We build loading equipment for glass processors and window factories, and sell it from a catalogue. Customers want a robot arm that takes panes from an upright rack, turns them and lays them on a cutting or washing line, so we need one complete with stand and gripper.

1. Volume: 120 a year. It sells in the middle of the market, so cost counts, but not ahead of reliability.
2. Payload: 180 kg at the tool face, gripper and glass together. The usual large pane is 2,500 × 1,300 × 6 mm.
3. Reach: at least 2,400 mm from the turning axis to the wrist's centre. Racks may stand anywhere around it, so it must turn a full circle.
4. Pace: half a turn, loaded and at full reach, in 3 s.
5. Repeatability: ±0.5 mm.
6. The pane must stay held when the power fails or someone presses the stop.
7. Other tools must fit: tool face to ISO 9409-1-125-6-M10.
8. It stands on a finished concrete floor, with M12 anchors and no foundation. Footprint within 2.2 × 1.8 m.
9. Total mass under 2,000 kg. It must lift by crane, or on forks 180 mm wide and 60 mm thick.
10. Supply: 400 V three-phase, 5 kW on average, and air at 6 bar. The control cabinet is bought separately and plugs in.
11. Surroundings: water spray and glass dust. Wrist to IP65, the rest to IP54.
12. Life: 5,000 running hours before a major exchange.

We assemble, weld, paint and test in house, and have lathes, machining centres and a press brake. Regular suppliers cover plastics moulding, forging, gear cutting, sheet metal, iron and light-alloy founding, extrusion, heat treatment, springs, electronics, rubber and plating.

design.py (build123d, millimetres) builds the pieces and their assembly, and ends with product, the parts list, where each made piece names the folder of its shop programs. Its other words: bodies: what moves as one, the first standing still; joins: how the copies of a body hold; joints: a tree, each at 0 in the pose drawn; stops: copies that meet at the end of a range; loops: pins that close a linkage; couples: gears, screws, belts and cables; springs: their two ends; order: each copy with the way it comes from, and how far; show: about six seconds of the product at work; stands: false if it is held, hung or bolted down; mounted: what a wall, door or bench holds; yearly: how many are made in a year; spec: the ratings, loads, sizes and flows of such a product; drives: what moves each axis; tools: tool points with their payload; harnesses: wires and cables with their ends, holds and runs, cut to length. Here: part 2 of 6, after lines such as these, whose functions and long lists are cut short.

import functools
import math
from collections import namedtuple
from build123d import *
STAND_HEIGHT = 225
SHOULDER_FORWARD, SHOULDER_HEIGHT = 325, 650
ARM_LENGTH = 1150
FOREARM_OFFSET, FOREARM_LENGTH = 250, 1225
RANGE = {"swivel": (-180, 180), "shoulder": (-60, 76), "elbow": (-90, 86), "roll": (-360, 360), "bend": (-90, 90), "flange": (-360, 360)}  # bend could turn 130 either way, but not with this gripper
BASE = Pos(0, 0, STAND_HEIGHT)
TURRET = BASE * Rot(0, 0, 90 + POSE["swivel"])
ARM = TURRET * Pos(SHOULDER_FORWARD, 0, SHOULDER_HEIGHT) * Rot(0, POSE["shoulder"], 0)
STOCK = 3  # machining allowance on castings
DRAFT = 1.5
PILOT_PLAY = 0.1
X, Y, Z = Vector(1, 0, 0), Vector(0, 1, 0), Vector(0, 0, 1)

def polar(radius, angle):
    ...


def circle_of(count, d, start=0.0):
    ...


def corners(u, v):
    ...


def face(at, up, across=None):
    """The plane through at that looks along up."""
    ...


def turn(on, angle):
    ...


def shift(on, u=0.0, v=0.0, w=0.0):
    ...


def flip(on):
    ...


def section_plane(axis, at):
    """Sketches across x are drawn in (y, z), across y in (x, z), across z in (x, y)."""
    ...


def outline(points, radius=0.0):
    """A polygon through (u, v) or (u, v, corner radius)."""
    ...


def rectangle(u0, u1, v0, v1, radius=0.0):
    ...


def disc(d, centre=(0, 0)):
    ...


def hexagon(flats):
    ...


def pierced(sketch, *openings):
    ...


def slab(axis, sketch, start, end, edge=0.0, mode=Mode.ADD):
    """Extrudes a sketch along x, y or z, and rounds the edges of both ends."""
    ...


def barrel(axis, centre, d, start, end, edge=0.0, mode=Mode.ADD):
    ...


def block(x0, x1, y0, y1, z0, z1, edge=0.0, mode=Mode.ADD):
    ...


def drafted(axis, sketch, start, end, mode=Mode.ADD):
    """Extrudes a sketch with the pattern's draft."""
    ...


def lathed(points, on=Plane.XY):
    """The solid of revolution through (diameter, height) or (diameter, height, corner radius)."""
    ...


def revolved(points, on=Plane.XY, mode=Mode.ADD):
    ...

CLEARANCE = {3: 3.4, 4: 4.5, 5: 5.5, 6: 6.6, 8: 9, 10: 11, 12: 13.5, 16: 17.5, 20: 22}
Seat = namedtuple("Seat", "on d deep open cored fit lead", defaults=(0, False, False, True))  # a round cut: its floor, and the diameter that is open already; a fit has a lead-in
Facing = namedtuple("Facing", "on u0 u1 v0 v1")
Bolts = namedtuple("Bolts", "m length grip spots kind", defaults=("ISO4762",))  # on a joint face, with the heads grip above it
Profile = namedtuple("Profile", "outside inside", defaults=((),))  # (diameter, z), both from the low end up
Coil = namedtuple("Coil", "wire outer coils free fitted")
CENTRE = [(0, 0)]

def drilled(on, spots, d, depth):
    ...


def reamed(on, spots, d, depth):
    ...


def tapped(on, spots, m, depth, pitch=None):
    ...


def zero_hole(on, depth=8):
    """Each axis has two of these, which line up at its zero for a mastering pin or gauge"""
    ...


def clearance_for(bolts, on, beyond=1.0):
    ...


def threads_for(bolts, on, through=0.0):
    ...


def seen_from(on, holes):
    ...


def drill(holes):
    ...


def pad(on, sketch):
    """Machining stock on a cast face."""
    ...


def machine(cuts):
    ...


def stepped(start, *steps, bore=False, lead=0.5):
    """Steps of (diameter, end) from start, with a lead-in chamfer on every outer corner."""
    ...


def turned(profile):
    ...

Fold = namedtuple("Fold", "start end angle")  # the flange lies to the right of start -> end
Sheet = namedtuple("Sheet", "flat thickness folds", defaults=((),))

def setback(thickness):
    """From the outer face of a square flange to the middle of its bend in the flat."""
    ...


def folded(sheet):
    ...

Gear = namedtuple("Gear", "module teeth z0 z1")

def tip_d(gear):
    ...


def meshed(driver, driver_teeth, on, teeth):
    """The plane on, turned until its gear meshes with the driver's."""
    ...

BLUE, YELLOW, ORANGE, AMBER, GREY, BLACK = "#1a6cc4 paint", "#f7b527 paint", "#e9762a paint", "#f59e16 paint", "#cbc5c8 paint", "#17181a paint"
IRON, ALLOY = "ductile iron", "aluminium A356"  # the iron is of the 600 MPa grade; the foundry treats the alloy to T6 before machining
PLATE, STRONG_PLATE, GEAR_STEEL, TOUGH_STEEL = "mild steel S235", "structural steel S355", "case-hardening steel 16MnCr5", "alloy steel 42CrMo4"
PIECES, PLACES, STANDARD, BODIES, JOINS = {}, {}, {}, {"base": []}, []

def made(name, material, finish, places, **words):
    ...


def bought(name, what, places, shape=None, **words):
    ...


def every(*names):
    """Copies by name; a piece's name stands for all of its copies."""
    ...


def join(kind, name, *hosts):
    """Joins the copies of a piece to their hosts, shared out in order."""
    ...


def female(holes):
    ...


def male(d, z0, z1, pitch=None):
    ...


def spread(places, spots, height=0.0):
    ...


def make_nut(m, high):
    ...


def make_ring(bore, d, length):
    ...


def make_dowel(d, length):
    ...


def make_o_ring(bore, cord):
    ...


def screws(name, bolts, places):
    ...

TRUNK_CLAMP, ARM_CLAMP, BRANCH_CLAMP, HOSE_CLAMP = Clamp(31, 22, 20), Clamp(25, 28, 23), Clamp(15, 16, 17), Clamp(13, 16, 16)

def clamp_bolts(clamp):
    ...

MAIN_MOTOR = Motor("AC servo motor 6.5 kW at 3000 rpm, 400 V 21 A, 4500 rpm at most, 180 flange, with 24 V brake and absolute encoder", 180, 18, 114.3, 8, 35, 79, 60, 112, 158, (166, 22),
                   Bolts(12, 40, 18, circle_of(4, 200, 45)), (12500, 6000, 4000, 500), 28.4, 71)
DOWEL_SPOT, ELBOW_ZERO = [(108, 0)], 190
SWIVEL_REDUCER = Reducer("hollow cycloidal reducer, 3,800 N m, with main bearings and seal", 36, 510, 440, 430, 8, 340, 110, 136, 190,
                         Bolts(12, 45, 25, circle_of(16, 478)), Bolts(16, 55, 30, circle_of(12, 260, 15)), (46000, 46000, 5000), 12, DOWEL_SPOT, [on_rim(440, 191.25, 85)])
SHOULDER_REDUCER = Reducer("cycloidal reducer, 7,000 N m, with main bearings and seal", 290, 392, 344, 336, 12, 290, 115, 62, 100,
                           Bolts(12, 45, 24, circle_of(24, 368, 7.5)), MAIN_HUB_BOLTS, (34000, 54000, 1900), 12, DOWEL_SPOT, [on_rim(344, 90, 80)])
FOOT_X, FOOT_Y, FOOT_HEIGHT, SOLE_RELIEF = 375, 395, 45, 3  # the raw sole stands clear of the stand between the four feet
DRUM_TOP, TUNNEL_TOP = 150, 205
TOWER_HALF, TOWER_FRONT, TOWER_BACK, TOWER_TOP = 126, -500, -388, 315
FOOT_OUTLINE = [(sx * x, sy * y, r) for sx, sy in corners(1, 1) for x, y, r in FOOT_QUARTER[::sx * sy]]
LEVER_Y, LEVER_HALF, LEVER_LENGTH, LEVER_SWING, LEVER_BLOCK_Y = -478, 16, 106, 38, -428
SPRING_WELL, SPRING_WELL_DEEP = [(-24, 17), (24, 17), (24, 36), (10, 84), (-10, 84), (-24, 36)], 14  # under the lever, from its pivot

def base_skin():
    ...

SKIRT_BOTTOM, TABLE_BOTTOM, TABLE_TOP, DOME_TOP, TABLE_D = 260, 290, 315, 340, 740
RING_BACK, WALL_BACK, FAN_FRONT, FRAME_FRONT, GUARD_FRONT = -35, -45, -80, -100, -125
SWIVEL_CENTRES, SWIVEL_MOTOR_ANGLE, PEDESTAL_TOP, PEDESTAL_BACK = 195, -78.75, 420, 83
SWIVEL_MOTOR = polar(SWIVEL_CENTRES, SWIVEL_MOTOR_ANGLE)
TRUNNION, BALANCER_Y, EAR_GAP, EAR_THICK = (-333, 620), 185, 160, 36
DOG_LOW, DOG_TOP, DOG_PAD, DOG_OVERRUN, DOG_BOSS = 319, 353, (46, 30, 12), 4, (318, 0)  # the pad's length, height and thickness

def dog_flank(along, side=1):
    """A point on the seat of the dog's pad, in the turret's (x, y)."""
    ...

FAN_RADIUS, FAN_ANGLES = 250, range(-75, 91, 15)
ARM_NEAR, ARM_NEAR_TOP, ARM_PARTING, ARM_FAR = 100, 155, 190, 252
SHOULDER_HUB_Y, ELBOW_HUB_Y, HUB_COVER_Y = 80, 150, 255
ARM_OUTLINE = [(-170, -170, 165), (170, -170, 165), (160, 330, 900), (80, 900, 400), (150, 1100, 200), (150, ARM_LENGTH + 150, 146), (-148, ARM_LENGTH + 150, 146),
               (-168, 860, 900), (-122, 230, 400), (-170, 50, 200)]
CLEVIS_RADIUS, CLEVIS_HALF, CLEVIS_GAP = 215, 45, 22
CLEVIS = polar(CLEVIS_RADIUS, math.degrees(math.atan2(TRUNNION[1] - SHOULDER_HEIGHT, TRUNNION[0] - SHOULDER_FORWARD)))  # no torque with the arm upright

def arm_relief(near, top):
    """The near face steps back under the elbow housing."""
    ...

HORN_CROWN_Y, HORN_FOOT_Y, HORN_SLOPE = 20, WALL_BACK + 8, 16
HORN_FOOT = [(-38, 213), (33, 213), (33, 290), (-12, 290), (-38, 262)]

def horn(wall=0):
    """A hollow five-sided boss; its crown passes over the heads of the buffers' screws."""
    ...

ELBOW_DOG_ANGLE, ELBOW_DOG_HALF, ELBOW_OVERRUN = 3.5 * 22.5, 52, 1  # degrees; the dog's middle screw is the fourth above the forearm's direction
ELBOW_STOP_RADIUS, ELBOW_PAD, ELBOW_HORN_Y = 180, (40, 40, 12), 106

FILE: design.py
def sector(width, start, end, inset=0.0):
    """A piece of a ring on the stop's radius, between two angles; its ends are set in by inset."""
    middle, half = (start + end) / 2, (end - start) / 2
    wedge = Pos(*polar(inset / math.sin(math.radians(half)), middle)) * outline([(0, 0), *[polar(2 * ELBOW_STOP_RADIUS, angle) for angle in (start, middle, end)]])
    return (pierced(disc(2 * ELBOW_STOP_RADIUS + width), disc(2 * ELBOW_STOP_RADIUS - width)) & wedge).face()


def elbow_horn():
    """A solid curved boss, which also ribs the wall above the window; its crown passes over the heads of the reducer's screws."""
    up, down = RANGE["elbow"]
    reach = ELBOW_DOG_HALF + ELBOW_OVERRUN
    root = sector(ELBOW_PAD[0], ELBOW_DOG_ANGLE - up + reach, 360 + ELBOW_DOG_ANGLE - down - reach, ELBOW_PAD[2])
    boss = Solid.extrude_taper(root, Z * (ARM_NEAR_TOP + 14 - ELBOW_HORN_Y), DRAFT)
    return section_plane("y", ARM_NEAR_TOP + 14) * Pos(0, ARM_LENGTH) * boss.fillet(3, boss.edges() - boss.edges().group_by(Axis.Z)[0])


@functools.cache
def arm_skin():
    with BuildPart() as arm:
        drafted("y", outline(ARM_OUTLINE), ARM_PARTING, ARM_NEAR)
        drafted("y", outline(ARM_OUTLINE), ARM_PARTING, ARM_FAR)
        fillet(arm.edges().group_by(Axis.Y)[0] + arm.edges().group_by(Axis.Y)[-1], 14)
        slab("x", arm_relief(ARM_NEAR, ARM_NEAR_TOP), -250, 250, mode=Mode.SUBTRACT)
        revolved([(0, SHOULDER_HUB_Y), (292, SHOULDER_HUB_Y), (300, ARM_NEAR + 5), (0, ARM_NEAR + 5)], face((0, 0, 0), Y))
        revolved([(0, ELBOW_HUB_Y), (254, ELBOW_HUB_Y), (262, ARM_NEAR_TOP + 5), (0, ARM_NEAR_TOP + 5)], face((0, 0, ARM_LENGTH), Y))
        for z in (0, ARM_LENGTH):
            revolved([(0, ARM_FAR - 3), (262, ARM_FAR - 3), (260, HUB_COVER_Y), (0, HUB_COVER_Y)], face((0, 0, z), Y))
        add(elbow_horn())
        fillet(arm.edges(Select.NEW), 4)
        add(horn())
        drafted("y", outline(HORN_FOOT, 10), ARM_NEAR + 5, HORN_FOOT_Y)  # the horn's foot meets the buffers
        for y in (BALANCER_Y - CLEVIS_HALF, BALANCER_Y + CLEVIS_HALF):
            drafted("y", outline([(-120, -95), (-120, 80), (CLEVIS[0] - 45, CLEVIS[1] + 36, 44), (CLEVIS[0] - 45, CLEVIS[1] - 36, 44)], 5), ARM_PARTING, y)
    return arm.part


DISC_FRONT, DISC_BACK, ELBOW_FACE_Y, ELBOW_MOTOR_Y, MOTOR_PAD_D, MOTOR_PAD_FRONT = 48, 72, 8, 5, 260, 84
CASE_BACK, CASE_RIM, CASE_FRONT, CASE_NEAR, CASE_FAR, CASE_TOP, FOREARM_ROOT = 176, 200, 243, -150, 162, 125, 300
CASE_OUTLINE = [(y, FOREARM_OFFSET + z, r) for y, z, r in ((CASE_NEAR, -30, 120), (-126, -152, 26), (16, -152, 24), (30, -102, 24), (CASE_FAR, -42, 26), (CASE_FAR, 104, 30), (10, CASE_TOP, 200),
                                                           (CASE_NEAR, CASE_TOP, 28))]
WHEEL_TEETH, PINION_TEETH = 49, 47  # module 2, with ground flanks, in an oil bath
MOTOR_SPOTS = [polar(WHEEL_TEETH + PINION_TEETH, angle) for angle in (236.5, 146.5, 20)]  # roll, bend and flange, round the forearm axis
LOBE_D, OIL_DRAIN = 134, (198, FOREARM_OFFSET + MOTOR_SPOTS[1][1])
GUSSET_Y, BOX_PAD_Y, SHADOW_X, DISC_RIBS = -110, -153, CASE_BACK + 2, (180, 202.5)
FOREARM_AXIS = face((0, 0, FOREARM_OFFSET), X)


def motor_pad():
    """It stands proud of the raw face, under the motor's flange and its four screws, and ends short of the gusset."""
    return (disc(MOTOR_PAD_D) & rectangle(-MOTOR_PAD_D, MOTOR_PAD_FRONT, -MOTOR_PAD_D, MOTOR_PAD_D)).face()


@functools.cache
def elbow_skin():
    with BuildPart() as housing:
        # A closed box leads the forearm's moment into the disc; its core leaves by a window beside the motor
        slab("y", outline([(98, 30), (98, -120), (135, -130), (222, 2, 90), (292, 66, 40), (292, 170), (SHADOW_X, 170), (SHADOW_X, 80, 14), (146, 76)], 17), GUSSET_Y, DISC_FRONT + 14, 16)
        slab("y", outline([(112, 24), (112, -100, 7), (130, -104, 7), (211, 11, 76), (278, 72, 26), (278, 150), (204, 150), (204, 66, 25), (153, 61)], 10), GUSSET_Y + 14, DISC_FRONT - 4, 6, Mode.SUBTRACT)
        slab("x", rectangle(-72, -20, -70, 0, 25), 90, 120, mode=Mode.SUBTRACT)
        revolved([(0, DISC_BACK), (412, DISC_BACK), (410, DISC_FRONT, 4), (346, DISC_FRONT, 5), (336, 24, 8), (284, 24, 5), (272, ELBOW_FACE_Y, 6), (0, ELBOW_FACE_Y)], face((0, 0, 0), Y))
        slab("y", motor_pad(), ELBOW_MOTOR_Y, ELBOW_FACE_Y + 1)
        for angle in DISC_RIBS:
            add(Rot(0, -angle, 0) * Solid.extrude(Plane.XY.offset(-4) * outline([(160, 28), (169, 28), (200, DISC_FRONT - 2), (200, DISC_FRONT + 2), (160, DISC_FRONT + 2)]), Z * 8))
        slab("y", outline([(40, -195), (135, -135), (250, 10), (288, 66), (290, 200), (185, 200), (185, 110), (100, 0)], 20), DISC_FRONT + 2, DISC_BACK - 4, 5)
        # The gear case: a rim for the motor plate, a domed lobe over each pinion, and a bell that leads to the forearm
        slab("x", outline(CASE_OUTLINE), CASE_BACK + 2, CASE_RIM, 10)
        slab("x", outline(CASE_OUTLINE), CASE_BACK, CASE_BACK + 12)
        for spot in MOTOR_SPOTS:
            revolved([(0, CASE_RIM - 8), (LOBE_D, CASE_RIM - 8), (LOBE_D - 4, CASE_FRONT, 24), (0, CASE_FRONT)], shift(FOREARM_AXIS, *spot))
        revolved([(0, CASE_RIM - 10), (236, CASE_RIM - 10, 8), (252, CASE_FRONT - 15, 60), (232, FOREARM_ROOT), (0, FOREARM_ROOT)], turn(FOREARM_AXIS, -60))
        # pads for the junction box, the harness stay, the valve plate and the oil drain
        slab("y", rectangle(226, 294, 192, 308, 14), BOX_PAD_Y, -80, 4)
        block(236, 282, BOX_PAD_Y - 10, -104, 218, 282, 8, Mode.SUBTRACT)
        slab("y", rectangle(CASE_BACK + 6, 236, 222, 336, 13), 100, CASE_FAR, 3)
        slab("z", rectangle(CASE_BACK + 6, 236, -46, 8, 13), FOREARM_OFFSET + 90, FOREARM_OFFSET + CASE_TOP, 3)
        barrel("y", OIL_DRAIN, 26, CASE_NEAR, CASE_NEAR + 20)
    return housing.part


FOREARM_FRONT, TUBE_D = 900, 160
ROOT_FLANGE_D, ROOT_FLANGE_END, ROOT_NECK_D, FRONT_FLANGE_D, FRONT_FLANGE_BACK = 230, FOREARM_ROOT + 20, 175, 200, 868
HOSE_PADS, HOSE_PAD_TOP = (560, 730), 84
ROOT_STEP, ACCESSORY_BLOCK, ACCESSORY_TOP = 480, (-70, 70, 338, 460), 88


@functools.cache
def forearm_skin():
    """Along z, which counts from the elbow axis; y is up."""
    with BuildPart() as forearm:
        revolved([(0, FOREARM_ROOT), (ROOT_FLANGE_D, FOREARM_ROOT), (ROOT_FLANGE_D, ROOT_FLANGE_END), (ROOT_NECK_D, ROOT_FLANGE_END), (ROOT_NECK_D, ROOT_STEP, 4), (TUBE_D + 3, ROOT_STEP + 5, 4),
                  (TUBE_D, FRONT_FLANGE_BACK), (FRONT_FLANGE_D, FRONT_FLANGE_BACK), (FRONT_FLANGE_D, FOREARM_FRONT), (0, FOREARM_FRONT)])
        for z in HOSE_PADS:
            drafted("y", rectangle(-34, 34, z - 18, z + 18, 6), 60, HOSE_PAD_TOP)
        drafted("y", rectangle(*ACCESSORY_BLOCK, 10), 30, ACCESSORY_TOP)  # block for accessories
    return forearm.part


WRIST_ROOT, CROSS_SHAFT_X, KNUCKLE_D = -205, -105, 82
CHEEK_D, CHEEK_INNER, CHEEK_OUTER, COVER_RIM, COVER_HEIGHT = 222, 50, 118, 7, 19


@functools.cache
def cheek_outline():
    with BuildSketch() as cheek:
        Circle(CHEEK_D / 2)
        add(outline([(-80, 72), (CROSS_SHAFT_X - 58, 0, 38), (-80, -72)]))
    return cheek.face()


@functools.cache
def wrist_skin():
    with BuildPart() as wrist:
        for near in (-CHEEK_OUTER, CHEEK_INNER):
            slab("y", cheek_outline(), near, near + CHEEK_OUTER - CHEEK_INNER)
        fillet([e for e in wrist.edges() if abs(abs(e.center().Y) - CHEEK_INNER) < 0.1], 10)
        barrel("y", (CROSS_SHAFT_X, 0), KNUCKLE_D, -84, 84, 16)
        revolved([(0, WRIST_ROOT), (144, WRIST_ROOT), (144, WRIST_ROOT + 18), (102, WRIST_ROOT + 18), (98, -165, 30), (KNUCKLE_D - 1, -125), (0, -125)], face((0, 0, 0), X, Z))
    return wrist.part


@functools.cache
def cover_skin():
    with BuildPart() as cover:
        drafted("z", cheek_outline(), 0, COVER_RIM)
        revolved([(0, 2), (192, 2), (190, COVER_RIM + 1), (164, COVER_HEIGHT, 12), (0, COVER_HEIGHT)])
    return cover.part


TILT_HALF, TILT_FRONT, TILT_D, TILT_HUB_D, TILT_ARM_HALF = 45, 145, 160, 112, 36
TILT_PAD_X, TILT_PAD_Y = 129, 92


@functools.cache
def tilt_skin():
    with BuildPart() as tilt:
        barrel("y", (0, 0), TILT_HUB_D, -TILT_HALF, TILT_HALF)
        slab("x", rectangle(-42, 42, -TILT_ARM_HALF, TILT_ARM_HALF, 14), 0, 125)
        revolved([(0, 92), (68, 92), (92, 116, 10), (146, 121, 6), (TILT_D, 130, 3), (TILT_D, TILT_FRONT), (0, TILT_FRONT)], face((0, 0, 0), X))
        # between the cheeks the arm blends out to the flange, as far as the knuckle allows at full bend
        add(lathed([(0, 70), (60, 70), (71, 88, 20), (140, 122), (0, 122)], face((0, 0, 0), X, Z)) & Solid.make_box(130, 84, TILT_D, Plane((0, -42, -TILT_D / 2))))
        slab("y", rectangle(TILT_PAD_X - 13, TILT_PAD_X + 13, -27, 27, 8), 54, TILT_PAD_Y, 3)  # pad for the tool lines' clamp, on the far side
    return tilt.part


CAN_D, CAN_BACK, CAN_FRONT = 298, -226, 300
CAP_THICK, CAP_RIM, CAP_DOME_D, CAP_BOSS = 22, 11, 254, 30


@functools.cache
def can_skin():
    """Along z from the trunnions toward the arm; x is up."""
    with BuildPart() as can:
        revolved([(0, CAN_BACK), (CAN_D, CAN_BACK), (CAN_D, 10), (306, 16), (306, 44), (288, 54), (280, CAN_FRONT - 4, 20), (80, CAN_FRONT), (0, CAN_FRONT)], turn(Plane.XY, 180))
        for side in (-1, 1):
            drafted("y", disc(98), side * 120, side * (EAR_GAP - 2))
            drafted("y", outline([(135, -48), (180, -22, 5), (135, -8)]), 0, side * 12)  # sling lug
        drafted("y", rectangle(62, 108, 70, 262, 10), -70, -128)  # flat pad along the near shoulder
    return can.part


@functools.cache
def cap_skin():
    with BuildPart() as cap:
        revolved([(0, 0), (CAN_D, 0), (CAN_D - 1, CAP_RIM, 3), (CAP_DOME_D, CAP_RIM), (CAP_DOME_D - 3, CAP_THICK, 9), (50, CAP_THICK + 2), (46, CAP_BOSS, 3), (0, CAP_BOSS)])
    return cap.part


PIN_NOW = (TURRET.inverse() * ARM * Pos(CLEVIS[0], BALANCER_Y, CLEVIS[1])).position
PIVOT = Vector(TRUNNION[0], BALANCER_Y, TRUNNION[1])
CAN = TURRET * Plane(PIVOT, x_dir=(PIN_NOW - PIVOT).cross(Y), z_dir=PIN_NOW - PIVOT).location

# ---------------------------------------------------------------- stand: MAG welded, painted after welding

Tube = namedtuple("Tube", "width height wall radius start end")  # along x
TOP_PLATE, RAIL_WIDTH, RAIL_HEIGHT, RAIL_WALL, BEAM_WALL = 25, 120, 80, 5, 8
RAIL_X, CROSS_RAIL_Y, BEAM_Y = 365, 700, 580
RAIL_Z, BEAM_Z = -TOP_PLATE - RAIL_HEIGHT / 2, -TOP_PLATE - 1.5 * RAIL_HEIGHT
LEG_PIVOT_X, LEG_LENGTH, NUT_PLATE = 550, 315, 20
LEG_ANGLES = {(1, 1): 28, (-1, 1): 152, (-1, -1): 182, (1, -1): -21}  # each outrigger is swung out, then bolted
SIDE_RAIL, CROSS_RAIL = (Tube(RAIL_WIDTH, RAIL_HEIGHT, RAIL_WALL, 6, -half, half) for half in (CROSS_RAIL_Y, RAIL_X - RAIL_WIDTH / 2))
BEAM, OUTRIGGER = (Tube(RAIL_WIDTH, RAIL_HEIGHT, BEAM_WALL, 9, *ends) for ends in ((5 - LEG_PIVOT_X, LEG_PIVOT_X - 5), (66, LEG_LENGTH - 5)))
BASE_BOLTS = Bolts(20, 65, FOOT_HEIGHT - 2, corners(335, 255) + corners(245, 315))
LEG_BOLT = Bolts(20, 90, 60, CENTRE)
PLATE_OPENING = 490  # under the base's drum, which spans it
# A cover under the opening keeps spray out of the base's chamber, and a porous plug drains it
BASE_COVER_BOLTS = Bolts(6, 12, 4, circle_of(8, PLATE_OPENING + 26, 22.5), "ISO7380")
BASE_COVER_SHEET = Sheet(pierced(disc(PLATE_OPENING + 50), *[disc(CLEARANCE[6], spot) for spot in BASE_COVER_BOLTS.spots]), BASE_COVER_BOLTS.grip)
BASE_COVER_HOLES = tapped(Plane.XY.offset(BASE_COVER_BOLTS.grip), CENTRE, 10, 8, 1)
TOP_PLATE_HOLES = threads_for(BASE_BOLTS, Plane.XY.offset(TOP_PLATE), TOP_PLATE) + threads_for(BASE_COVER_BOLTS, flip(Plane.XY))
TUBE_FLOOR = Plane.XY.offset(BEAM_WALL - RAIL_HEIGHT / 2)
LEG_PIVOTS = [(LEG_PIVOT_X, 0), (-LEG_PIVOT_X, 0)]
BEAM_HOLES = drilled(TUBE_FLOOR, LEG_PIVOTS, 22, BEAM_WALL + 1)
OUTRIGGER_HOLES = drilled(TUBE_FLOOR, [(LEG_LENGTH, 0)], 22, BEAM_WALL + 1)
NUT_PLATE_HOLES, STRAP_HOLES = (tapped(Plane.XY.offset(NUT_PLATE), spots, 20, NUT_PLATE + 5) for spots in (CENTRE, LEG_PIVOTS))
TONGUE_HOLES = clearance_for(LEG_BOLT, Plane.XY)
# A foot bears from -1.5 to 9.5 kN as the arm swings round: a stress range of 80 MPa at the tongue's hole.
# One strap runs under each beam from leg to leg, so no weld ends where the beam is bent. The range at the side rail's weld is 50 MPa; its toes are ground, and endure 59
HEEL = 80  # the tongue's heel props it on the strap, and its blade is welded to both walls of the outrigger
TONGUE_HALF = [(-HEEL, 13, 12), (-22, 44, 20), (12, 50, 20), (49, 31, 12), (70, 51), (230, 51)]
STRAP_QUARTER = [(LEG_PIVOT_X + 33, 54, 4), (290, 54, 100), (190, 24, 100)]
STRAP_SHEET = Sheet(outline([(sx * x, sy * y, r) for sx, sy in corners(1, 1) for x, y, r in STRAP_QUARTER[::sx * sy]]), NUT_PLATE)
RAIL_CAP_SHEET = Sheet(rectangle(-78, 82, -38, 38, 4), 4)
NUT_PLATE_SHEET = Sheet(rectangle(-HEEL, 33, -54, 54, 4), NUT_PLATE)
TONGUE_SHEET = Sheet(outline([(x, side * y, *r) for side in (1, -1) for x, y, *r in TONGUE_HALF[::side]], 4), LEG_BOLT.grip)


def box_tube(tube):
    w, h = tube.width / 2, tube.height / 2
    slab("x", pierced(rectangle(-w, w, -h, h, tube.radius), rectangle(tube.wall - w, w - tube.wall, tube.wall - h, h - tube.wall, tube.radius - tube.wall)), tube.start - 100, tube.end + 100)


def saw_off(x, normal):
    split(bisect_by=Plane((x, 0, 0), z_dir=normal), keep=Keep.BOTTOM)


def plate(sheet, holes=()):
    with BuildPart() as part:
        folded(sheet)
        if holes:
            drill(holes)
    return part.part


def top_plate_sheet():
    with BuildSketch() as flat:
        Circle(600)
        Rectangle(870, 1300, mode=Mode.INTERSECT)
        Circle(PLATE_OPENING / 2, mode=Mode.SUBTRACT)
    return Sheet(flat.face(), TOP_PLATE)


def make_top_plate():
    return plate(top_plate_sheet(), TOP_PLATE_HOLES)


def make_side_rail():
    with BuildPart() as rail:
        box_tube(SIDE_RAIL)
        saw_off(SIDE_RAIL.start, (-1, -1, 0))
        saw_off(SIDE_RAIL.end, (1, -1, 0))
        drill(RAIL_VENT)
    return rail.part


def make_cross_rail():
    with BuildPart() as rail:
        box_tube(CROSS_RAIL)
        saw_off(CROSS_RAIL.start, -X)
        saw_off(CROSS_RAIL.end, X)
        drill(RAIL_VENT)
    return rail.part


def make_beam():
    with BuildPart() as beam:
        box_tube(BEAM)
        saw_off(BEAM.start, (-1, 0, 1))
        saw_off(BEAM.end, (1, 0, 1))
        drill(BEAM_HOLES)
    return beam.part


def make_outrigger():
    with BuildPart() as outrigger:
        box_tube(OUTRIGGER)
        saw_off(OUTRIGGER.start, -X)
        saw_off(OUTRIGGER.end, (1, 0, 1))
        drill(OUTRIGGER_HOLES)
    return outrigger.part


def make_rail_cap():
    return plate(RAIL_CAP_SHEET)


def make_nut_plate():
    return plate(NUT_PLATE_SHEET, NUT_PLATE_HOLES)


def make_tongue():
    return plate(TONGUE_SHEET, TONGUE_HOLES)


def make_beam_strap():
    return plate(STRAP_SHEET, STRAP_HOLES)


def make_base_cover():
    return plate(BASE_COVER_SHEET, BASE_COVER_HOLES)


# The stem turns in its pad, so the pad's two holes stay beside the leg while the stand is levelled. Drill, M12 floor anchor and washer pass clear of the tube
FOOT_STEM, FOOT_PAD_D, FOOT_COLLAR, ANCHOR_SPOTS = 125, 180, (36, 4, 10), circle_of(2, 152, 90)
FOOT_UNIT = f"anchor levelling foot M20, stem captive and turning in its {FOOT_PAD_D} pad, 40 kN thrust, 25 kN pull"


def make_levelling_foot():
    d, low, high = FOOT_COLLAR
    with BuildPart() as stem:
        turned(Profile(stepped(low, (d, high), (20, FOOT_STEM))))
        slab("z", hexagon(10), FOOT_STEM - 10, FOOT_STEM, mode=Mode.SUBTRACT)
    return stem.part


def make_foot_pad():
    d, low, high = FOOT_COLLAR
    with BuildPart() as foot:
        revolved([(0, 0), (FOOT_PAD_D, 0), (FOOT_PAD_D, 12, 2), (110, 12), (50, 16), (20.2, 16), (20.2, high + 0.1), (d + 0.2, high + 0.1), (d + 0.2, low), (0, low)])
        drill(drilled(Plane.XY.offset(12), ANCHOR_SPOTS, CLEARANCE[12], 13))
    return foot.part


RAIL_VENT = drilled(face((0, 0, -RAIL_HEIGHT / 2), -Z), CENTRE, 6, RAIL_WALL + 1)
BEAMS = [BASE * Pos(0, side * BEAM_Y, BEAM_Z) for side in (1, -1)]
LEGS = [BASE * Pos(sx * LEG_PIVOT_X, sy * BEAM_Y, BEAM_Z) * Rot(0, 0, angle) for (sx, sy), angle in LEG_ANGLES.items()]
RAILS = [BASE * Rot(0, 0, angle) * Pos(0, -RAIL_X, RAIL_Z) for angle in (90, -90)]
UNDER_TUBE = -RAIL_HEIGHT / 2 - NUT_PLATE
made("Top plate", PLATE, YELLOW, {"base": BASE * Pos(0, 0, -TOP_PLATE)})
made("Side rail", PLATE, YELLOW, {"base": RAILS})
made("Cross rail", PLATE, YELLOW, {"base": [BASE * Pos(0, side * CROSS_RAIL_Y, RAIL_Z) for side in (1, -1)]})
made("Rail cap", PLATE, YELLOW, {"base": [rail * face((side * CROSS_RAIL_Y, 0, 0), (side, -1, 0), (side, 1, 0)).location for rail in RAILS for side in (1, -1)]})
made("Beam", PLATE, YELLOW, {"base": BEAMS})
made("Outrigger", PLATE, YELLOW, {"base": LEGS})
made("Tongue", STRONG_PLATE, YELLOW, {"base": [leg * TUBE_FLOOR.location for leg in LEGS]})
made("Beam strap", STRONG_PLATE, YELLOW, spread({"base": BEAMS}, CENTRE, UNDER_TUBE), threads=female(STRAP_HOLES))
made("Nut plate", STRONG_PLATE, YELLOW, spread({"base": LEGS}, [(LEG_LENGTH, 0)], UNDER_TUBE), threads=female(NUT_PLATE_HOLES))
screws("Outrigger screw", LEG_BOLT, {"base": PLACES["Tongue"]})
FEET = spread({"base": LEGS}, [(LEG_LENGTH, 0)], -STAND_HEIGHT - BEAM_Z)
bought("Levelling foot", FOOT_UNIT, FEET, material="steel", finish="zinc steel", grams=330, threads=[male(20, 16, FOOT_STEM)])
bought("Foot pad", FOOT_UNIT, FEET, material="steel", finish="#4a3a38 paint", grams=2450)
bought("Foot nut", "ISO4035 M20", spread({"base": PLACES["Tongue"]}, [(LEG_LENGTH, 0)]), lambda: make_nut(20, 10))
made("Base cover", PLATE, "zinc steel", {"base": BASE * flip(Plane.XY.offset(-TOP_PLATE)).location})  # bedded on sealing compound
screws("Base cover screw", BASE_COVER_BOLTS, {"base": PLACES["Base cover"]})
bought("Drain plug", "porous drain plug M10x1, sintered bronze", spread({"base": PLACES["Base cover"]}, CENTRE, BASE_COVER_BOLTS.grip), lambda: make_hex_plug(10),
       material="sintered bronze", finish="bronze", grams=12, threads=[male(10, 0, -8, 1)])
for host in every("Side rail"):
    for guest in ("Top plate", "Cross rail", "Beam"):
        join("weld", guest, host)
join("weld", "Rail cap", "Side rail")
join("weld", "Tongue", "Outrigger")
join("weld", "Beam strap", "Beam")
join("weld", "Nut plate", "Outrigger")

# ---------------------------------------------------------------- fork brackets: flats are drawn in the base's (x, z)

FORK_Y, FORK_WIDTH, POCKET_X, POCKET_Z = 360, 80, 545, 225
FORK_POCKET = Tube(240, 110, 10, 18, -25, 25)
POCKET_INNER, POCKET_LOW, POCKET_HIGH = POCKET_X - FORK_POCKET.width / 2, POCKET_Z - FORK_POCKET.height / 2, POCKET_Z + FORK_POCKET.height / 2
# Slung by two eyes, the robot pulls 20 kN on each bolt, an eighth of what breaks it.
FORK_BOLTS, FORK_HEEL = Bolts(16, 65, 40, [(345, 17), (345, -17)], "ISO4017"), 283
FORK_SOLE = Plane((0, FOOT_HEIGHT, FORK_WIDTH / 2), X, Y)
FORK_FOOT_SHEET = Sheet(outline([(FORK_HEEL, FOOT_HEIGHT), (POCKET_INNER, FOOT_HEIGHT), (POCKET_INNER, 205), (POCKET_INNER - 16, 205),
                                 (POCKET_INNER - 24, FOOT_HEIGHT + FORK_BOLTS.grip, 40), (FORK_HEEL, FOOT_HEIGHT + FORK_BOLTS.grip)], 3), FORK_WIDTH)
FORK_FOOT_HOLES = clearance_for(FORK_BOLTS, FORK_SOLE)
FORK_GUSSET_SHEET = Sheet(pierced(outline([(POCKET_INNER, 66), (640, POCKET_LOW - 4), (640, POCKET_LOW), (POCKET_INNER, POCKET_LOW)]), disc(42, (476, 135))), 12)
FORK_EYE_SHEET = Sheet(outline([(530, POCKET_HIGH), (552, POCKET_HIGH), (590, POCKET_HIGH + 80, 18), (626, POCKET_HIGH), (645, POCKET_HIGH), (592, POCKET_HIGH + 117, 36)]), 20)


def make_fork_foot():
    return plate(FORK_FOOT_SHEET, FORK_FOOT_HOLES)


def make_fork_pocket():
    with BuildPart() as pocket:
        box_tube(FORK_POCKET)
        saw_off(FORK_POCKET.start, -X)
        saw_off(FORK_POCKET.end, X)
    return pocket.part


def make_fork_gusset():
    return plate(FORK_GUSSET_SHEET)


def make_fork_eye():
    return plate(FORK_EYE_SHEET)


FORK_FRAMES = [Pos(0, sy * FORK_Y, 0) * Rot(0, 0, 90 - 90 * sx) for sx, sy in corners(1, 1)]
for name, sheet in (("Fork foot", FORK_FOOT_SHEET), ("Fork gusset", FORK_GUSSET_SHEET), ("Fork eye", FORK_EYE_SHEET)):
    made(name, STRONG_PLATE, ORANGE, {"base": [BASE * fork * section_plane("y", sheet.thickness / 2).location for fork in FORK_FRAMES]})
made("Fork pocket", PLATE, ORANGE, {"base": [BASE * fork * Pos(POCKET_X, 0, POCKET_Z) * Rot(0, 0, 90) for fork in FORK_FRAMES]})
screws("Fork bolt", FORK_BOLTS, {"base": [BASE * fork * Pos(0, 0, FOOT_HEIGHT) for fork in FORK_FRAMES]})
for guest, host in (("Fork pocket", "Fork foot"), ("Fork gusset", "Fork foot"), ("Fork gusset", "Fork pocket"), ("Fork eye", "Fork pocket")):
    join("weld", guest, host)

# ---------------------------------------------------------------- base

BASE_CEILING = DRUM_TOP - SWIVEL_REDUCER.hub_bolts.grip
BASE_SOLE, BASE_DECK, BASE_INSIDE = face((0, 0, 0), -Z), face((0, 0, DRUM_TOP), Z), face((0, 0, BASE_CEILING), -Z)
SWIVEL_SEAT = face((0, 0, SKIRT_BOTTOM), -Z)
SWIVEL_OUTPUT = shift(SWIVEL_SEAT, w=SWIVEL_REDUCER.length)
PANEL = section_plane("y", TOWER_FRONT)
PANEL_THICK = 4
PANEL_BOLTS = Bolts(6, 16, PANEL_THICK, [(x, z) for x in (-114, 114) for z in (20, 113, 206, 299)], "ISO7380")
SLEEVE_D = 100
SLEEVE_BOLTS = Bolts(6, 16, 6, circle_of(4, 122, 45))
SLEEVE_PROFILE = Profile(stepped(BASE_CEILING - DOME_TOP, (SLEEVE_D, 0), (138, SLEEVE_BOLTS.grip), lead=1), stepped(BASE_CEILING - DOME_TOP, (88, SLEEVE_BOLTS.grip), bore=True, lead=3))
SLEEVE_O_RING, SLEEVE_GROOVE = (96, 2.5), (96, -15, -11.85)
LEVER_PIVOT, LEVER_JOURNAL = face((0, LEVER_Y, TOWER_TOP), Z), 16
LEVER_SHEET, LEVER_WASHER, LEVER_PLAY = Sheet(rectangle(-LEVER_HALF, LEVER_HALF, -24, LEVER_LENGTH, 6), 25), 2, 0.5
# The spring pulls with 29 N between a pin in the lever and one in the well, and with 48 N at full swing.
LEVER_PIN, LEVER_PIN_Y, ANCHOR_PIN_Y, HOOK_DEPTH = (5, 25), 28, 78, 7
LEVER_SPRING = Coil(1.2, 10, 14, 32, ANCHOR_PIN_Y - LEVER_PIN_Y - LEVER_PIN[0])
LEVER_TOP = Plane.XY.offset(LEVER_SHEET.thickness)
LEVER_HOLES = [hole for y, d in ((0, LEVER_JOURNAL), (LEVER_PIN_Y, LEVER_PIN[0])) for hole in reamed(LEVER_TOP, [(0, y)], d, LEVER_SHEET.thickness + 2)]
SWIVEL_ZERO = TABLE_D / 2 - 12
BASE_SEATS = [Seat(BASE_DECK, 368, STOCK, SLEEVE_D - 2 * STOCK), Seat(shift(BASE_DECK, w=-6), SWIVEL_REDUCER.spigot + PILOT_PLAY, 6, SLEEVE_D - 2 * STOCK, fit=True),
              Seat(shift(BASE_DECK, w=-37), SLEEVE_D + 0.1, 37, SLEEVE_D, True, True, False), Seat(BASE_INSIDE, 296, STOCK, SLEEVE_D - 2 * STOCK),
              Seat(shift(BASE_INSIDE, w=-5), SLEEVE_D + 0.1, 5, SLEEVE_D - 2 * STOCK, fit=True),
              *[Seat(face((x, y, BASE_BOLTS.grip), Z), 38, 2) for x, y in BASE_BOLTS.spots]]
BASE_PADS = [Facing(BASE_SOLE, *sorted((sx * 205, sx * (FOOT_X + 2))), *sorted((sy * 215, sy * (FOOT_Y + 2)))) for sx, sy in corners(1, 1)]
LOCATING_HOLES = drilled(Plane.XY.offset(FOOT_HEIGHT), corners(290, 185), 8.5, FOOT_HEIGHT + 1)
BASE_HOLES = [*clearance_for(BASE_BOLTS, Plane.XY), *clearance_for(SWIVEL_REDUCER.hub_bolts, SWIVEL_OUTPUT), *reamed(BASE_DECK, DOWEL_SPOT, 12.03, 17),
              *threads_for(SLEEVE_BOLTS, BASE_INSIDE), *threads_for(PANEL_BOLTS, PANEL), *tapped(LEVER_PIVOT, CENTRE, 12, 22),
              *reamed(shift(LEVER_PIVOT, w=-SPRING_WELL_DEEP), [(0, ANCHOR_PIN_Y)], LEVER_PIN[0], 12.5), *zero_hole(face((0, -SWIVEL_ZERO, TUNNEL_TOP), Z)),
              *[hole for fork in FORK_FRAMES for hole in threads_for(FORK_BOLTS, Plane(fork * Pos(0, 0, FOOT_HEIGHT)))]]
# name: place on the connector plate, diameter of the barrel, thread
PANEL_SOCKETS = {"Power": ((-12, 122), 56, 50), "Encoder": ((58, 186), 32, 25), "User": ((-72, 182), 32, 25), "Wrist power": ((-75, 80), 46, 40)}
POWER_SOCKETS = ("Power", "Wrist power")  # these stand in plain holes, with a lock nut
AIR_INLET, SPARE_PORTS, EARTH_STUD = (11, 230), [(10, 183), (-36, 181)], (42, 40)
BATTERY_BOARD, BATTERY_AT = (92, 72), (-53, 242)
BATTERY_SPOTS = corners(BATTERY_BOARD[0] / 2 - 4, BATTERY_BOARD[1] / 2 - 4)

HOLDER_SPOT, HOLDER_D, CELL = (60, 88), 32, (26.2, 50)  # the backup cell is changed from outside, with the controller on
HOLDER_AT = shift(PANEL, *HOLDER_SPOT, PANEL_THICK)
HOLDER_BOLTS = Bolts(4, 8, 3, [(17, 17), (-17, -17)], "ISO7380")
HOLDER_BACK, CAP_THREAD = -58, male(28, 3, -3, 1.5)
STANDOFF, BOARD_THICK = 12, 1.6
# A tray on the connector plate carries the harness's lower clamp in under the sleeve, so that the clamp is shut on the bench
BRACKET_THICK, TRAY_HALF, TRAY_Z, TRAY_CLAMP_Y = 6, 32, 36, -120
TRAY_AT, TRAY_FOLD = Plane.XY.offset(TRAY_Z), TOWER_FRONT + setback(BRACKET_THICK)
TRAY_SHEET = Sheet(rectangle(-TRAY_HALF, TRAY_HALF, TRAY_FOLD - 38 + setback(BRACKET_THICK), TRAY_CLAMP_Y + 18, 4), BRACKET_THICK, [Fold((-TRAY_HALF, TRAY_FOLD), (TRAY_HALF, TRAY_FOLD), 90)])
TRAY_CLAMP = face((0, TRAY_CLAMP_Y, TRAY_Z + BRACKET_THICK), Z, Y)
TRAY_SEAT, TRAY_BOLTS = face((0, TOWER_FRONT, TRAY_Z), Y), Bolts(5, 10, BRACKET_THICK, [(-22, -29), (0, -19), (22, -29)])
TRAY_HOLES = seen_from(TRAY_AT, clearance_for(TRAY_BOLTS, TRAY_SEAT) + threads_for(clamp_bolts(TRUNK_CLAMP), TRAY_CLAMP, BRACKET_THICK))
PANEL_SHEET = Sheet(pierced(rectangle(-122, 122, 8, 311, 4), disc(HOLDER_D + 0.6, HOLDER_SPOT), *[disc(CLEARANCE[6], spot) for spot in PANEL_BOLTS.spots],
                            *[disc(m + 0.6, at) for at, _, m in map(PANEL_SOCKETS.get, POWER_SOCKETS)]), PANEL_THICK)
PANEL_FRONT = Plane.XY.offset(PANEL_THICK)
PANEL_HOLES = [*[hole for name, (at, _, m) in PANEL_SOCKETS.items() if name not in POWER_SOCKETS for hole in tapped(PANEL_FRONT, [at], m, 8, 1.5)],
               *tapped(PANEL_FRONT, [AIR_INLET, *SPARE_PORTS], 16, 8, 1.5),
               *tapped(PANEL_FRONT, [EARTH_STUD], 6, 7), *threads_for(HOLDER_BOLTS, shift(PANEL_FRONT, *HOLDER_SPOT)), *drilled(shift(PANEL_FRONT, *BATTERY_AT), BATTERY_SPOTS, 4.2, 5),
               *seen_from(PANEL, threads_for(TRAY_BOLTS, TRAY_SEAT))]


@functools.cache
def base_room():
    with BuildPart() as room:
        revolved([(0, -20), (496, -20), (462, BASE_CEILING + 8, 20), (310, BASE_CEILING + 8), (292, BASE_CEILING - STOCK), (0, BASE_CEILING - STOCK)])
        block(-106, 106, TOWER_FRONT + 14, -252, -20, TUNNEL_TOP - 13, 10)
        block(-100, 100, -300, -170, -20, BASE_CEILING + 2, 8)
        slab("y", rectangle(-104, 104, 28, TOWER_TOP - 32, 12), TOWER_FRONT - 20, TOWER_BACK - 13)
        barrel("z", (0, 0), SLEEVE_D - 2 * STOCK, 100, DRUM_TOP + 20)
    return room.part


def base_pattern():
    with BuildPart() as pattern:
        add(base_skin())
        pad(BASE_DECK, disc(360))
        for cut in BASE_PADS:
            drafted("z", (outline(FOOT_OUTLINE) & rectangle(cut.u0 + 1, cut.u1 - 1, cut.v0 + 1, cut.v1 - 1)).face(), SOLE_RELIEF, -STOCK)
    return pattern.part


def make_base():
    with BuildPart() as base:
        add(base_pattern())
        add(base_room(), mode=Mode.SUBTRACT)
        machine(BASE_PADS + BASE_SEATS)
        drill(BASE_HOLES + LOCATING_HOLES)
    return base.part


def make_connector_plate():
    return plate(PANEL_SHEET, PANEL_HOLES)


def make_trunk_tray():
    return plate(TRAY_SHEET, TRAY_HOLES)


def make_stop_lever():
    return plate(LEVER_SHEET, LEVER_HOLES)


def make_lever_spring():
    return make_coil(LEVER_SPRING)


def make_hook_pin():
    """The neck for the spring's hook is at z = 0."""
    d, length = LEVER_PIN
    return lathe_piece(Profile(stepped(5.5 - length, (d, 5.5))), reliefs=[(3, -0.8, 0.8)])


def make_lever_screw():
    with BuildPart() as screw:
        turned(Profile(stepped(-18, (12, 0), (LEVER_JOURNAL - 0.04, 30), (24, 41))))
        slab("z", hexagon(8), 35, 41, mode=Mode.SUBTRACT)
    return screw.part


def make_cable_sleeve():
    return lathe_piece(SLEEVE_PROFILE, clearance_for(SLEEVE_BOLTS, Plane.XY), [SLEEVE_GROOVE])


SOCKET_BACK, SOCKET_FRONT, PLUG_END = -12, 20, 88


def make_panel_socket(d, m):
    with BuildPart() as socket:
        turned(Profile(stepped(SOCKET_BACK, (m, 2))))
        turned(Profile(stepped(3, (d - 6, SOCKET_FRONT))))
        slab("z", hexagon(d), 0, 5)
    return socket.part


def make_panel_plug(d):
    with BuildPart() as plug:
        turned(Profile(stepped(7, (d + 6, 30), (d, 52), (d + 3, 64), (d - 6, 72), (d - 2, PLUG_END), lead=1.5)))
        barrel("z", (0, 0), d - 6, 0, SOCKET_FRONT, mode=Mode.SUBTRACT)
    return plug.part


def make_air_union():
    with BuildPart() as union:
        turned(Profile(stepped(-14, (16, 0), (17, 26))))
        slab("z", hexagon(21), 0, 9)
        barrel("z", (0, 0), 7, -14, 26, mode=Mode.SUBTRACT)
    return union.part


def make_hex_plug(m):
    length, collar, flats = {10: (8, 14, 10), 16: (12, 21, 17)}[m]  # DIN 910
    with BuildPart() as plug:
        turned(Profile(stepped(-length, (m, 0), (collar, 3), lead=0)))
        slab("z", hexagon(flats), 3, 9)
    return plug.part


def make_battery_holder():
    with BuildPart() as holder:
        slab("z", rectangle(-22, 22, -22, 22, 4), 0, HOLDER_BOLTS.grip)
        barrel("z", (0, 0), HOLDER_D, HOLDER_BACK, 0)
        barrel("z", (0, 0), CELL[0] + 0.5, -3 - CELL[1], 0, mode=Mode.SUBTRACT)
        barrel("z", (0, 0), CAP_THREAD["d"], -3, HOLDER_BOLTS.grip, mode=Mode.SUBTRACT)
        drill(clearance_for(HOLDER_BOLTS, Plane.XY))
    return holder.part


def make_battery_cap():
    with BuildPart() as cap:
        turned(Profile(stepped(-3, (CAP_THREAD["d"], HOLDER_BOLTS.grip), (HOLDER_D, 7))))
        block(-10, 10, -1, 1, 5, 7, mode=Mode.SUBTRACT)
    return cap.part


def bare_board(size, spots):
    return plate(Sheet(pierced(rectangle(-size[0] / 2, size[0] / 2, -size[1] / 2, size[1] / 2), *[disc(3.2, spot) for spot in spots]), BOARD_THICK))


def make_battery_board():
    return bare_board(BATTERY_BOARD, BATTERY_SPOTS)


def board_on_standoffs(name, spots, body, far_face, host):
    made(f"{name} board", "FR4", "green", {body: far_face * Pos(0, 0, STANDOFF)})
    bought(f"{name} standoff", f"STANDOFF M3x{STANDOFF}", spread({body: far_face}, spots), lambda: make_ring(3, 4.2, STANDOFF))
    screws(f"{name} board screw", Bolts(3, 8, BOARD_THICK, spots), {body: PLACES[f"{name} board"]})
    join("press", f"{name} standoff", host)


PANEL_OUTSIDE = BASE * shift(PANEL, w=PANEL_THICK).location
made("Base", IRON, BLUE, {"base": BASE})  # a bead of sealant round its foot closes the gap under the raw sole, and sealant fills the four locating holes that open into it
screws("Base screw", BASE_BOLTS, {"base": BASE})
made("Cable sleeve", "steel C45", "steel", {"base": BASE * BASE_INSIDE.location})
screws("Sleeve screw", SLEEVE_BOLTS, {"base": PLACES["Cable sleeve"]})
bought("Sleeve O-ring", "ORING {}x{}".format(*SLEEVE_O_RING), spread({"base": PLACES["Cable sleeve"]}, CENTRE, sum(SLEEVE_GROOVE[1:]) / 2), lambda: make_o_ring(*SLEEVE_O_RING))
made("Connector plate", PLATE, "zinc steel", {"base": BASE * PANEL.location})  # bedded on sealing compound
screws("Connector plate screw", PANEL_BOLTS, {"base": PLACES["Connector plate"]})
for name, (at, d, m) in PANEL_SOCKETS.items():
    bought(f"{name} socket", f"circular panel socket, shell {d}, keyed, {name.lower()}, " + ("630 V, crimp contacts sunk in its insert" if name in POWER_SOCKETS else "crimp contacts"),
           spread({"base": PANEL_OUTSIDE}, [at]), functools.partial(make_panel_socket, d, m), material="aluminium", finish="aluminium", grams=3 * d,
           threads=[male(m, 0, SOCKET_BACK, 1.5), male(d - 6, 7, SOCKET_FRONT, 1.5)])
    bought(f"{name} plug", f"circular cable plug, shell {d}, keyed, {name.lower()}", spread({"base": PANEL_OUTSIDE}, [at]), functools.partial(make_panel_plug, d),
           material="aluminium", finish="black plastic" if name == "User" else "aluminium", grams=5 * d, threads=[{**male(d - 6, 7, SOCKET_FRONT, 1.5), "male": False}])
    if name in POWER_SOCKETS:
        bought(f"{name} socket nut", f"lock nut M{m}x1.5", spread({"base": PANEL_OUTSIDE}, [at], -PANEL_THICK - 6), functools.partial(make_nut, m, 6),
               material="brass", finish="nickel", grams=m - 10, threads=[{**male(m, 0, 6, 1.5), "male": False}])
bought("Air union", "push-in bulkhead union for 10 mm hose, M16x1.5", spread({"base": PANEL_OUTSIDE}, [AIR_INLET]), material="brass", finish="brass", grams=50, threads=[male(16, 0, -14, 1.5)])
bought("Spare port plug", "screw plug DIN 910 M16x1.5", spread({"base": PANEL_OUTSIDE}, SPARE_PORTS), lambda: make_hex_plug(16), material="brass", finish="brass", grams=38, threads=[male(16, 0, -12, 1.5)])
BATTERY_HOLDER = "panel-mount holder for a C cell, with leads and a sealed screw cap"
bought("Battery holder", BATTERY_HOLDER, {"base": BASE * HOLDER_AT.location}, material="PA6", finish="black plastic", grams=28, threads=[{**CAP_THREAD, "male": False}])
bought("Battery cap", BATTERY_HOLDER, {"base": PLACES["Battery holder"]}, material="PA6", finish="black plastic", grams=8, threads=[CAP_THREAD])
bought("Backup cell", "lithium thionyl chloride cell ER26500, 3.6 V 8.5 Ah", spread({"base": PLACES["Battery holder"]}, CENTRE, -3 - CELL[1]), lambda: make_dowel(*CELL), material="steel", grams=52)
screws("Holder screw", HOLDER_BOLTS, {"base": PLACES["Battery holder"]})
screws("Earth screw", Bolts(6, 16, 0, [EARTH_STUD]), {"base": PANEL_OUTSIDE})
ON_EARTH_LUG = BASE * flip(shift(PANEL, *EARTH_STUD, -0.8)).location
bought("Earth washer", "toothed lock washer DIN 6798 A 6.4", {"base": ON_EARTH_LUG}, lambda: make_ring(6.4, 11, 0.7), material="spring steel", finish="zinc steel", grams=0.4)
bought("Earth nut", "ISO4032 M6", {"base": ON_EARTH_LUG * Pos(0, 0, 0.7)}, lambda: make_nut(6, 5.2))
board_on_standoffs("Battery", BATTERY_SPOTS, "base", PANEL_OUTSIDE * Pos(*BATTERY_AT) * Rot(0, 180, 0), "Connector plate")
made("Trunk tray", PLATE, "zinc steel", {"base": BASE * TRAY_AT.location})
screws("Tray screw", TRAY_BOLTS, {"base": BASE * TRAY_SEAT.location})
made("Stop lever", STRONG_PLATE, "zinc steel", {"stop lever": BASE * shift(LEVER_PIVOT, w=LEVER_WASHER).location})
bought("Lever washer", "thrust washer 16x30x2 bronze", {"base": [BASE * shift(LEVER_PIVOT, w=z).location for z in (0, LEVER_WASHER + LEVER_SHEET.thickness + LEVER_PLAY)]},
       lambda: make_ring(LEVER_JOURNAL + 0.2, 30, LEVER_WASHER), material="phosphor bronze", grams=9)
bought("Lever screw", "shoulder screw ISO 7379 16x30 M12", {"base": BASE * LEVER_PIVOT.location}, material="steel", finish="zinc steel", grams=100, threads=[male(12, 0, -18)])
HOOKS = BASE * shift(LEVER_PIVOT, w=-HOOK_DEPTH).location
bought("Hook pin", "grooved pin with neck DIN 1469 {}x{}".format(*LEVER_PIN), {"stop lever": HOOKS * Pos(0, LEVER_PIN_Y) * Rot(180, 0, 0), "base": HOOKS * Pos(0, ANCHOR_PIN_Y)},
       material="steel", finish="zinc steel", grams=4)
join("press", "Hook pin", "Stop lever", "Base")
made("Lever spring", "spring steel", "blackened steel", {"base": HOOKS * face((0, LEVER_PIN_Y + LEVER_PIN[0] / 2, 0), Y).location})

# ---------------------------------------------------------------- turret and swivel drive

SWIVEL_MOTOR_SEAT = face((*SWIVEL_MOTOR, PEDESTAL_TOP), -Z, -X)
SHOULDER_SEAT = face((SHOULDER_FORWARD, RING_BACK, SHOULDER_HEIGHT), Y)
SHOULDER_MOTOR_SEAT = face((SHOULDER_FORWARD, FAN_FRONT, SHOULDER_HEIGHT), Y, -Z)
EAR_FACES = [face((TRUNNION[0], BALANCER_Y + side * (EAR_GAP + EAR_THICK), TRUNNION[1]), Y * side) for side in (-1, 1)]
PIN_D, PIN_JOURNAL = 40, 39.98
TRUNNION_BOLTS = Bolts(8, 25, 10, circle_of(6, 98))
GEAR_BOTTOM, GEAR_ROOF, SLEEVE_BEARING_Z = 292, 322, 310
CENTRE_GEAR, SWIVEL_PINION = Gear(3, 108, 0, 24), Gear(3, 22, PEDESTAL_TOP - GEAR_BOTTOM - 26, PEDESTAL_TOP - GEAR_BOTTOM + 1)
CENTRE_GEAR_BOLTS = Bolts(8, 25, 12, circle_of(6, 196))
CENTRE_GEAR_PROFILE = Profile(stepped(0, (tip_d(CENTRE_GEAR), CENTRE_GEAR.z1)), stepped(0, (150 + PILOT_PLAY, CENTRE_GEAR_BOLTS.grip), (290, CENTRE_GEAR.z1), bore=True))
# A screw in the shaft's end draws the pinion against the motor's shoulder, and a bearing right behind the teeth takes their force
PINION_BEARING_Z, PINION_WEB, PINION_WASHER = 78, MAIN_MOTOR.reach + 1, (43, 8)
PINION_BOLT = Bolts(12, 30, PINION_WASHER[1], CENTRE)
SWIVEL_PINION_PROFILE = Profile(stepped(MAIN_MOTOR.shoulder, (54, PINION_BEARING_Z - 2), (55, PINION_BEARING_Z + 13), (58, SWIVEL_PINION.z0), (tip_d(SWIVEL_PINION), SWIVEL_PINION.z1)),
                                stepped(MAIN_MOTOR.shoulder, (MAIN_MOTOR.shaft, PINION_WEB), (PINION_WASHER[0] + 1, SWIVEL_PINION.z1), bore=True))
PINION_WASHER_PROFILE = Profile(stepped(0, PINION_WASHER), stepped(0, (CLEARANCE[12], PINION_WASHER[1]), bore=True))
PINION_SEAT_Z, PEDESTAL_BORE = (327, 356), 100
PINION_SEAT = Seat(face((*SWIVEL_MOTOR, PINION_SEAT_Z[0]), Z), 80, PINION_SEAT_Z[1] - PINION_SEAT_Z[0], 74, fit=True)
CENTRE_GEAR_AT = face((0, 0, GEAR_BOTTOM), Z)
SWIVEL_PINION_AT = meshed(flip(CENTRE_GEAR_AT), CENTRE_GEAR.teeth, SWIVEL_MOTOR_SEAT, SWIVEL_PINION.teeth)
FAN_BACK = face((SHOULDER_FORWARD, WALL_BACK, SHOULDER_HEIGHT), Y, Z)
FAN_HOLES = [polar(FAN_RADIUS, angle) for angle in FAN_ANGLES]
SHOULDER_ZERO = 228
BUFFER_BOLTS = Bolts(16, 70, 45, [FAN_HOLES[0], FAN_HOLES[-1]])
TABLE = face((0, 0, TABLE_TOP), Z)
DOG_SEATS = [face((*dog_flank(79, side), (DOG_LOW + DOG_TOP) / 2), (*polar(1, side * (90 - LEVER_SWING)), 0), (*polar(1, -side * LEVER_SWING), 0)) for side in (1, -1)]
DOG_PAD_BOLTS = Bolts(5, 12, 3, [(-12, 0), (12, 0)])
SLEEVE_CLAMP = face((0, -TRUNK_CLAMP.height, 625), Y, Z)
RISER_Y = ARM_FAR + 16
RISER_BOLTS = Bolts(8, 20, BRACKET_THICK, [(70, RISER_Y + 24), (120, RISER_Y + 24)])
PEDESTAL_FACING = Facing(face(SWIVEL_MOTOR_SEAT.origin, Z), -92, 92, -92, PEDESTAL_BACK - 0.5)
# for zone dogs and for ties; they also hold the casting while it is machined
TABLE_RIM_HOLES = drilled(shift(TABLE, w=-10), circle_of(8, 2 * SWIVEL_ZERO, 157.5)[:-1], 8.5, 16)
WALL_HOLES = drilled(section_plane("y", -65), [(-100, 450), (-62, 625), (40, 480)], 8.5, 21)
TURRET_PORTS = [face((-90, -150, DOME_TOP), Z), face((SHOULDER_FORWARD, FAN_FRONT, SHOULDER_HEIGHT + 110), -Y)]  # grease
TURRET_SEATS = [Seat(SWIVEL_SEAT, 520, STOCK, 410), Seat(shift(SWIVEL_SEAT, w=-9), SWIVEL_REDUCER.pilot + PILOT_PLAY, 9, 410, fit=True),
                Seat(face((0, 0, SLEEVE_BEARING_Z + 16), -Z), 150, 16, 106, True, True), Seat(face((0, 0, SLEEVE_BEARING_Z + 17), -Z), 140, 1, 106),
                Seat(face((0, 0, SLEEVE_BEARING_Z + 27), -Z), 120, 10, 106, fit=True),
                PEDESTAL_FACING, Seat(shift(flip(SWIVEL_MOTOR_SEAT), w=-5), MAIN_MOTOR.pilot + PILOT_PLAY, 5, PEDESTAL_BORE, fit=True),
                Seat(SHOULDER_SEAT, 408, STOCK, 76), Seat(shift(SHOULDER_SEAT, w=-13), SHOULDER_REDUCER.pilot + PILOT_PLAY, 13, 76, True, True),
                Seat(flip(SHOULDER_MOTOR_SEAT), 250, STOCK, 76), Seat(shift(flip(SHOULDER_MOTOR_SEAT), w=-5), MAIN_MOTOR.pilot + PILOT_PLAY, 5, 76, fit=True),
                *[seat for ear in EAR_FACES for seat in (Seat(ear, 128, STOCK, PIN_D - 2 * STOCK), Seat(shift(ear, w=-EAR_THICK - 4), PIN_D, EAR_THICK + 4, PIN_D, True, True))]]
